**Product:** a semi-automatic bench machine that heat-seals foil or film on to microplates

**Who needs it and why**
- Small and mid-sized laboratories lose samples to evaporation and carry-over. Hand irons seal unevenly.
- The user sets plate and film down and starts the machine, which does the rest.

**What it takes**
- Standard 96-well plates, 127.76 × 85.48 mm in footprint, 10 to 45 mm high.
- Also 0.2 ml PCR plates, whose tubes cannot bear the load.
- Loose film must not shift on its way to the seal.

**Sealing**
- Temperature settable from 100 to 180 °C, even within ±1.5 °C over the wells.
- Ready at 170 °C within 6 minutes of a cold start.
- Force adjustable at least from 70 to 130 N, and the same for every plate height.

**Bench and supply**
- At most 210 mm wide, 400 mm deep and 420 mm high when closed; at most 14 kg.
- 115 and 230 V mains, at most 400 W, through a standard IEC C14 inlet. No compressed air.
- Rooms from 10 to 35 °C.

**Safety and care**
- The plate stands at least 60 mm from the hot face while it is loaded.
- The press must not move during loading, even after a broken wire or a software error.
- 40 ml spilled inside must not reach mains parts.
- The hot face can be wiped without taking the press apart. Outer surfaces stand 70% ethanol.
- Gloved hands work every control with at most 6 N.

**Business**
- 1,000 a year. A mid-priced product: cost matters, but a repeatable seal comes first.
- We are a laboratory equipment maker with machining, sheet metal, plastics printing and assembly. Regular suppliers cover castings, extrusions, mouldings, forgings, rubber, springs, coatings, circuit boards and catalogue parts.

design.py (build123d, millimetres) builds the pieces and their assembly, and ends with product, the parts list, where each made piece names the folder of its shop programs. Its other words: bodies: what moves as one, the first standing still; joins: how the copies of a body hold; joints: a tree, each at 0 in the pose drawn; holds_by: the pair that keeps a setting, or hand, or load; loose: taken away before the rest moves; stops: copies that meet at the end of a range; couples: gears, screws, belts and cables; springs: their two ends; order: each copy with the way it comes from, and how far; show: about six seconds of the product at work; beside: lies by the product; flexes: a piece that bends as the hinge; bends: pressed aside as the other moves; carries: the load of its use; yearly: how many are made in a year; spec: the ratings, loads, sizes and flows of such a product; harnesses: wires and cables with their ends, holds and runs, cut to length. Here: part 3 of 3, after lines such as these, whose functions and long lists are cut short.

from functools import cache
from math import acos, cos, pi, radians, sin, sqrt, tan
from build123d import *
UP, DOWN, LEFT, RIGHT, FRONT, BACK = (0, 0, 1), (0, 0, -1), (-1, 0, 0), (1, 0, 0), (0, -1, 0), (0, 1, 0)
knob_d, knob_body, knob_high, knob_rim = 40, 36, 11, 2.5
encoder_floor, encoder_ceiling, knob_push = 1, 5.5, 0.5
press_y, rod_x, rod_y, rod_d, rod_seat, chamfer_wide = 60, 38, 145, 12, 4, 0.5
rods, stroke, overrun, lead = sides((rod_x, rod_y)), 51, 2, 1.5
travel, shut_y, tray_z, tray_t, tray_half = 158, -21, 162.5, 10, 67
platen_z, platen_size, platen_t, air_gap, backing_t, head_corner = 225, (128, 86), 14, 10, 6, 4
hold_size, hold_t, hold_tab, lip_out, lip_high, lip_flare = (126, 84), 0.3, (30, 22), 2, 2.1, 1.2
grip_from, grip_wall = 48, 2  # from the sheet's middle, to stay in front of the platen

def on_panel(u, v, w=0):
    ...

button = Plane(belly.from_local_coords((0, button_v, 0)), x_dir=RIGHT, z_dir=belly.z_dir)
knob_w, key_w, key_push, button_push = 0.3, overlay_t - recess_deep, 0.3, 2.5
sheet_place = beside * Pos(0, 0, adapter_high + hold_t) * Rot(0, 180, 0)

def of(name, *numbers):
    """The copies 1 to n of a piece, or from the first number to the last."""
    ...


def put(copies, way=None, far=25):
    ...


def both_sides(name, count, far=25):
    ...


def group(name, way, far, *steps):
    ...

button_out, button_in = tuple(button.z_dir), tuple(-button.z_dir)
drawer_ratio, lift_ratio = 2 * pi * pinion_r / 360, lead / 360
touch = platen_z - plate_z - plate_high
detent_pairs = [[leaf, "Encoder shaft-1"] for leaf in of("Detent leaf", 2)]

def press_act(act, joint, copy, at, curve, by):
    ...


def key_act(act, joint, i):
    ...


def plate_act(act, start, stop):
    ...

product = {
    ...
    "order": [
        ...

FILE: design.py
        *group("door", FRONT, 25, put("Door-1"), put(of("Door insert", 4), BACK)), put(of("Door screw", 4), BACK, 15),
        put(of("Earth washer", 2), UP, 15), put(of("Earth nut", 2), UP, 15), put("Earth washer-3", FRONT, 15), put("Earth nut-3", FRONT, 15),
        put("Switch boot-1", button_in, 30),
        *group("top", BACK, 320,
               put("Top cover-1"), put(of("Top insert", 4), DOWN), *group("crest", UP, 20, put("Crest-1"), put(of("Top insert", 5, 6), DOWN)), put(of("Crest screw", 2), DOWN)),
        *[{"put": [c], "path": [[0, 0, -52], [0, 25, 0], [x, 0, 0]]} for c, x in zip(of("Top front screw", 2) + of("Top rear screw", 2), (50, -50) * 2)],
        {"group": "right side", "steps": [put("Right panel-1"), put(["Clinch nut-1", *of("Panel stud", 3)], LEFT)]},
        {"group": "left side", "steps": [put("Left panel-1"), put(["Clinch nut-2", *of("Panel stud", 4, 6)], RIGHT)]},
        *[{"put": [side], "path": [[0, 9, 0], [x, 0, 0]]} for side, x in (("@right side", 30), ("@left side", -30))],
        put(of("Bond washer", 3, 6), DOWN, 12), put(of("Side screw", 4), DOWN, 12), put(of("Side screw", 5, 8), BACK),
        *[{"put": [c], "path": [[0, 4, 0], [x, 0, 0]]} for c, x in zip(of("Window cover", 2), (15, -15))], *both_sides("Cover screw", 1),
        put("Microplate-1", UP), put("Adapter-1", UP), *group("sheet", UP, 25, put("Hold-down sheet-1"), put("Tab grip-1", LEFT))],
    "carries": [{"on": ["Tray-1"], "newtons": 5}],  # a full plate, with the drawer out; shut, the tray also bears the 150 N of the press
    "spec": {
        "size": [None, None, 380], "grams": 12000, "volts": 230, "watts": 300, "hot": {"Heater-1": 230, "Heater-2": 230, "Platen-1": 200, "Backing plate-1": 105},
        "mates": [["Tray-1", "SBS nest"], ["Microplate-1", "SBS plate"], ["Adapter-1", "wells 96"]],
        "wetted": ["Microplate-1"], "meets": ["water", "ethanol"], "range_c": [10, 35],
        "work": [{"drive": "drawer motor", "by": "motor", "out": "drawer", "travel": travel, "newtons": 10, "rated": 250},
                 {"drive": "lift motor", "by": "motor", "out": "lift", "travel": stroke + overrun, "newtons": 150, "rated": 400}],
        "loads": [{"on": "Platen-1", "newtons": 150, "way": UP, "at": [0, press_y, platen_z]}],
        "acts": [
            press_act("switch on", "power", "Power button-1", button.offset(1.6).origin, [[0, 0], [0.2, 2.5], [2, 4.5], [button_push, 5]], "the switch's own spring and latch"),
            {"act": "key press to choose a setting", "joint": "knob.slide", "from": 0, "to": knob_push, "grip": "Knob-1", "at": on_panel(0, 0, knob_w + knob_high), "hold": "Base-1",
             "by": ["Encoder dome-1", "the encoder's push switch"], "curve": [[0, 2.7], [0.05, 4.2], [0.13, 5], [0.25, 3.8], [0.39, 1.5], [0.45, 2.2], [knob_push, 4.1]], "source": "worked"},
            {"act": "knob detent", "joint": "knob.turn", "from": 0, "to": 36, "grip": "Knob-1", "at": on_panel(knob_body / 2, 0, 7), "hold": "Base-1",
             "by": detent_pairs, "curve": [[0, 0], [5, 12], [13, -5], [18, 0], [23, 12], [31, -5], [36, 0]], "source": "worked"},
            key_act("key press OPEN", "open key", 2), plate_act("plate in nest", 50, 0),
            {"act": "lift the hold-down sheet by its tab", "joint": "sheet", "from": 0, "to": 50, "grip": "Tab grip-1", "hold": "Adapter-1", "by": [],
             "at": tuple((sheet_place * Pos(0, (hold_size[1] + hold_tab[1]) / 2, -grip_wall)).position), "curve": [[0, 0.36], [50, 0.36]], "source": "worked"},
            key_act("key press RUN", "run key", 1), plate_act("lift the plate out", 0, 50)]},
    "show": [{"move": {"power": 1.5}, "seconds": 0.2},
             {"light": True, "move": {"knob.turn": 90}, "seconds": 0.5},
             {"move": {"run key": key_push}, "seconds": 0.2},
             {"move": {"run key": 0, "drawer motor": travel / drawer_ratio}, "seconds": 1.5},
             {"move": {"lift motor": touch / lift_ratio}, "seconds": 0.6},
             {"move": {"lift motor": (touch + 4) / lift_ratio, "float": 4}, "seconds": 0.7},
             {"move": {"lift motor": touch / lift_ratio, "float": 0}, "seconds": 0.4},
             {"move": {"lift motor": 0}, "seconds": 0.5},
             {"move": {"drawer motor": 0}, "seconds": 1.5}],
}
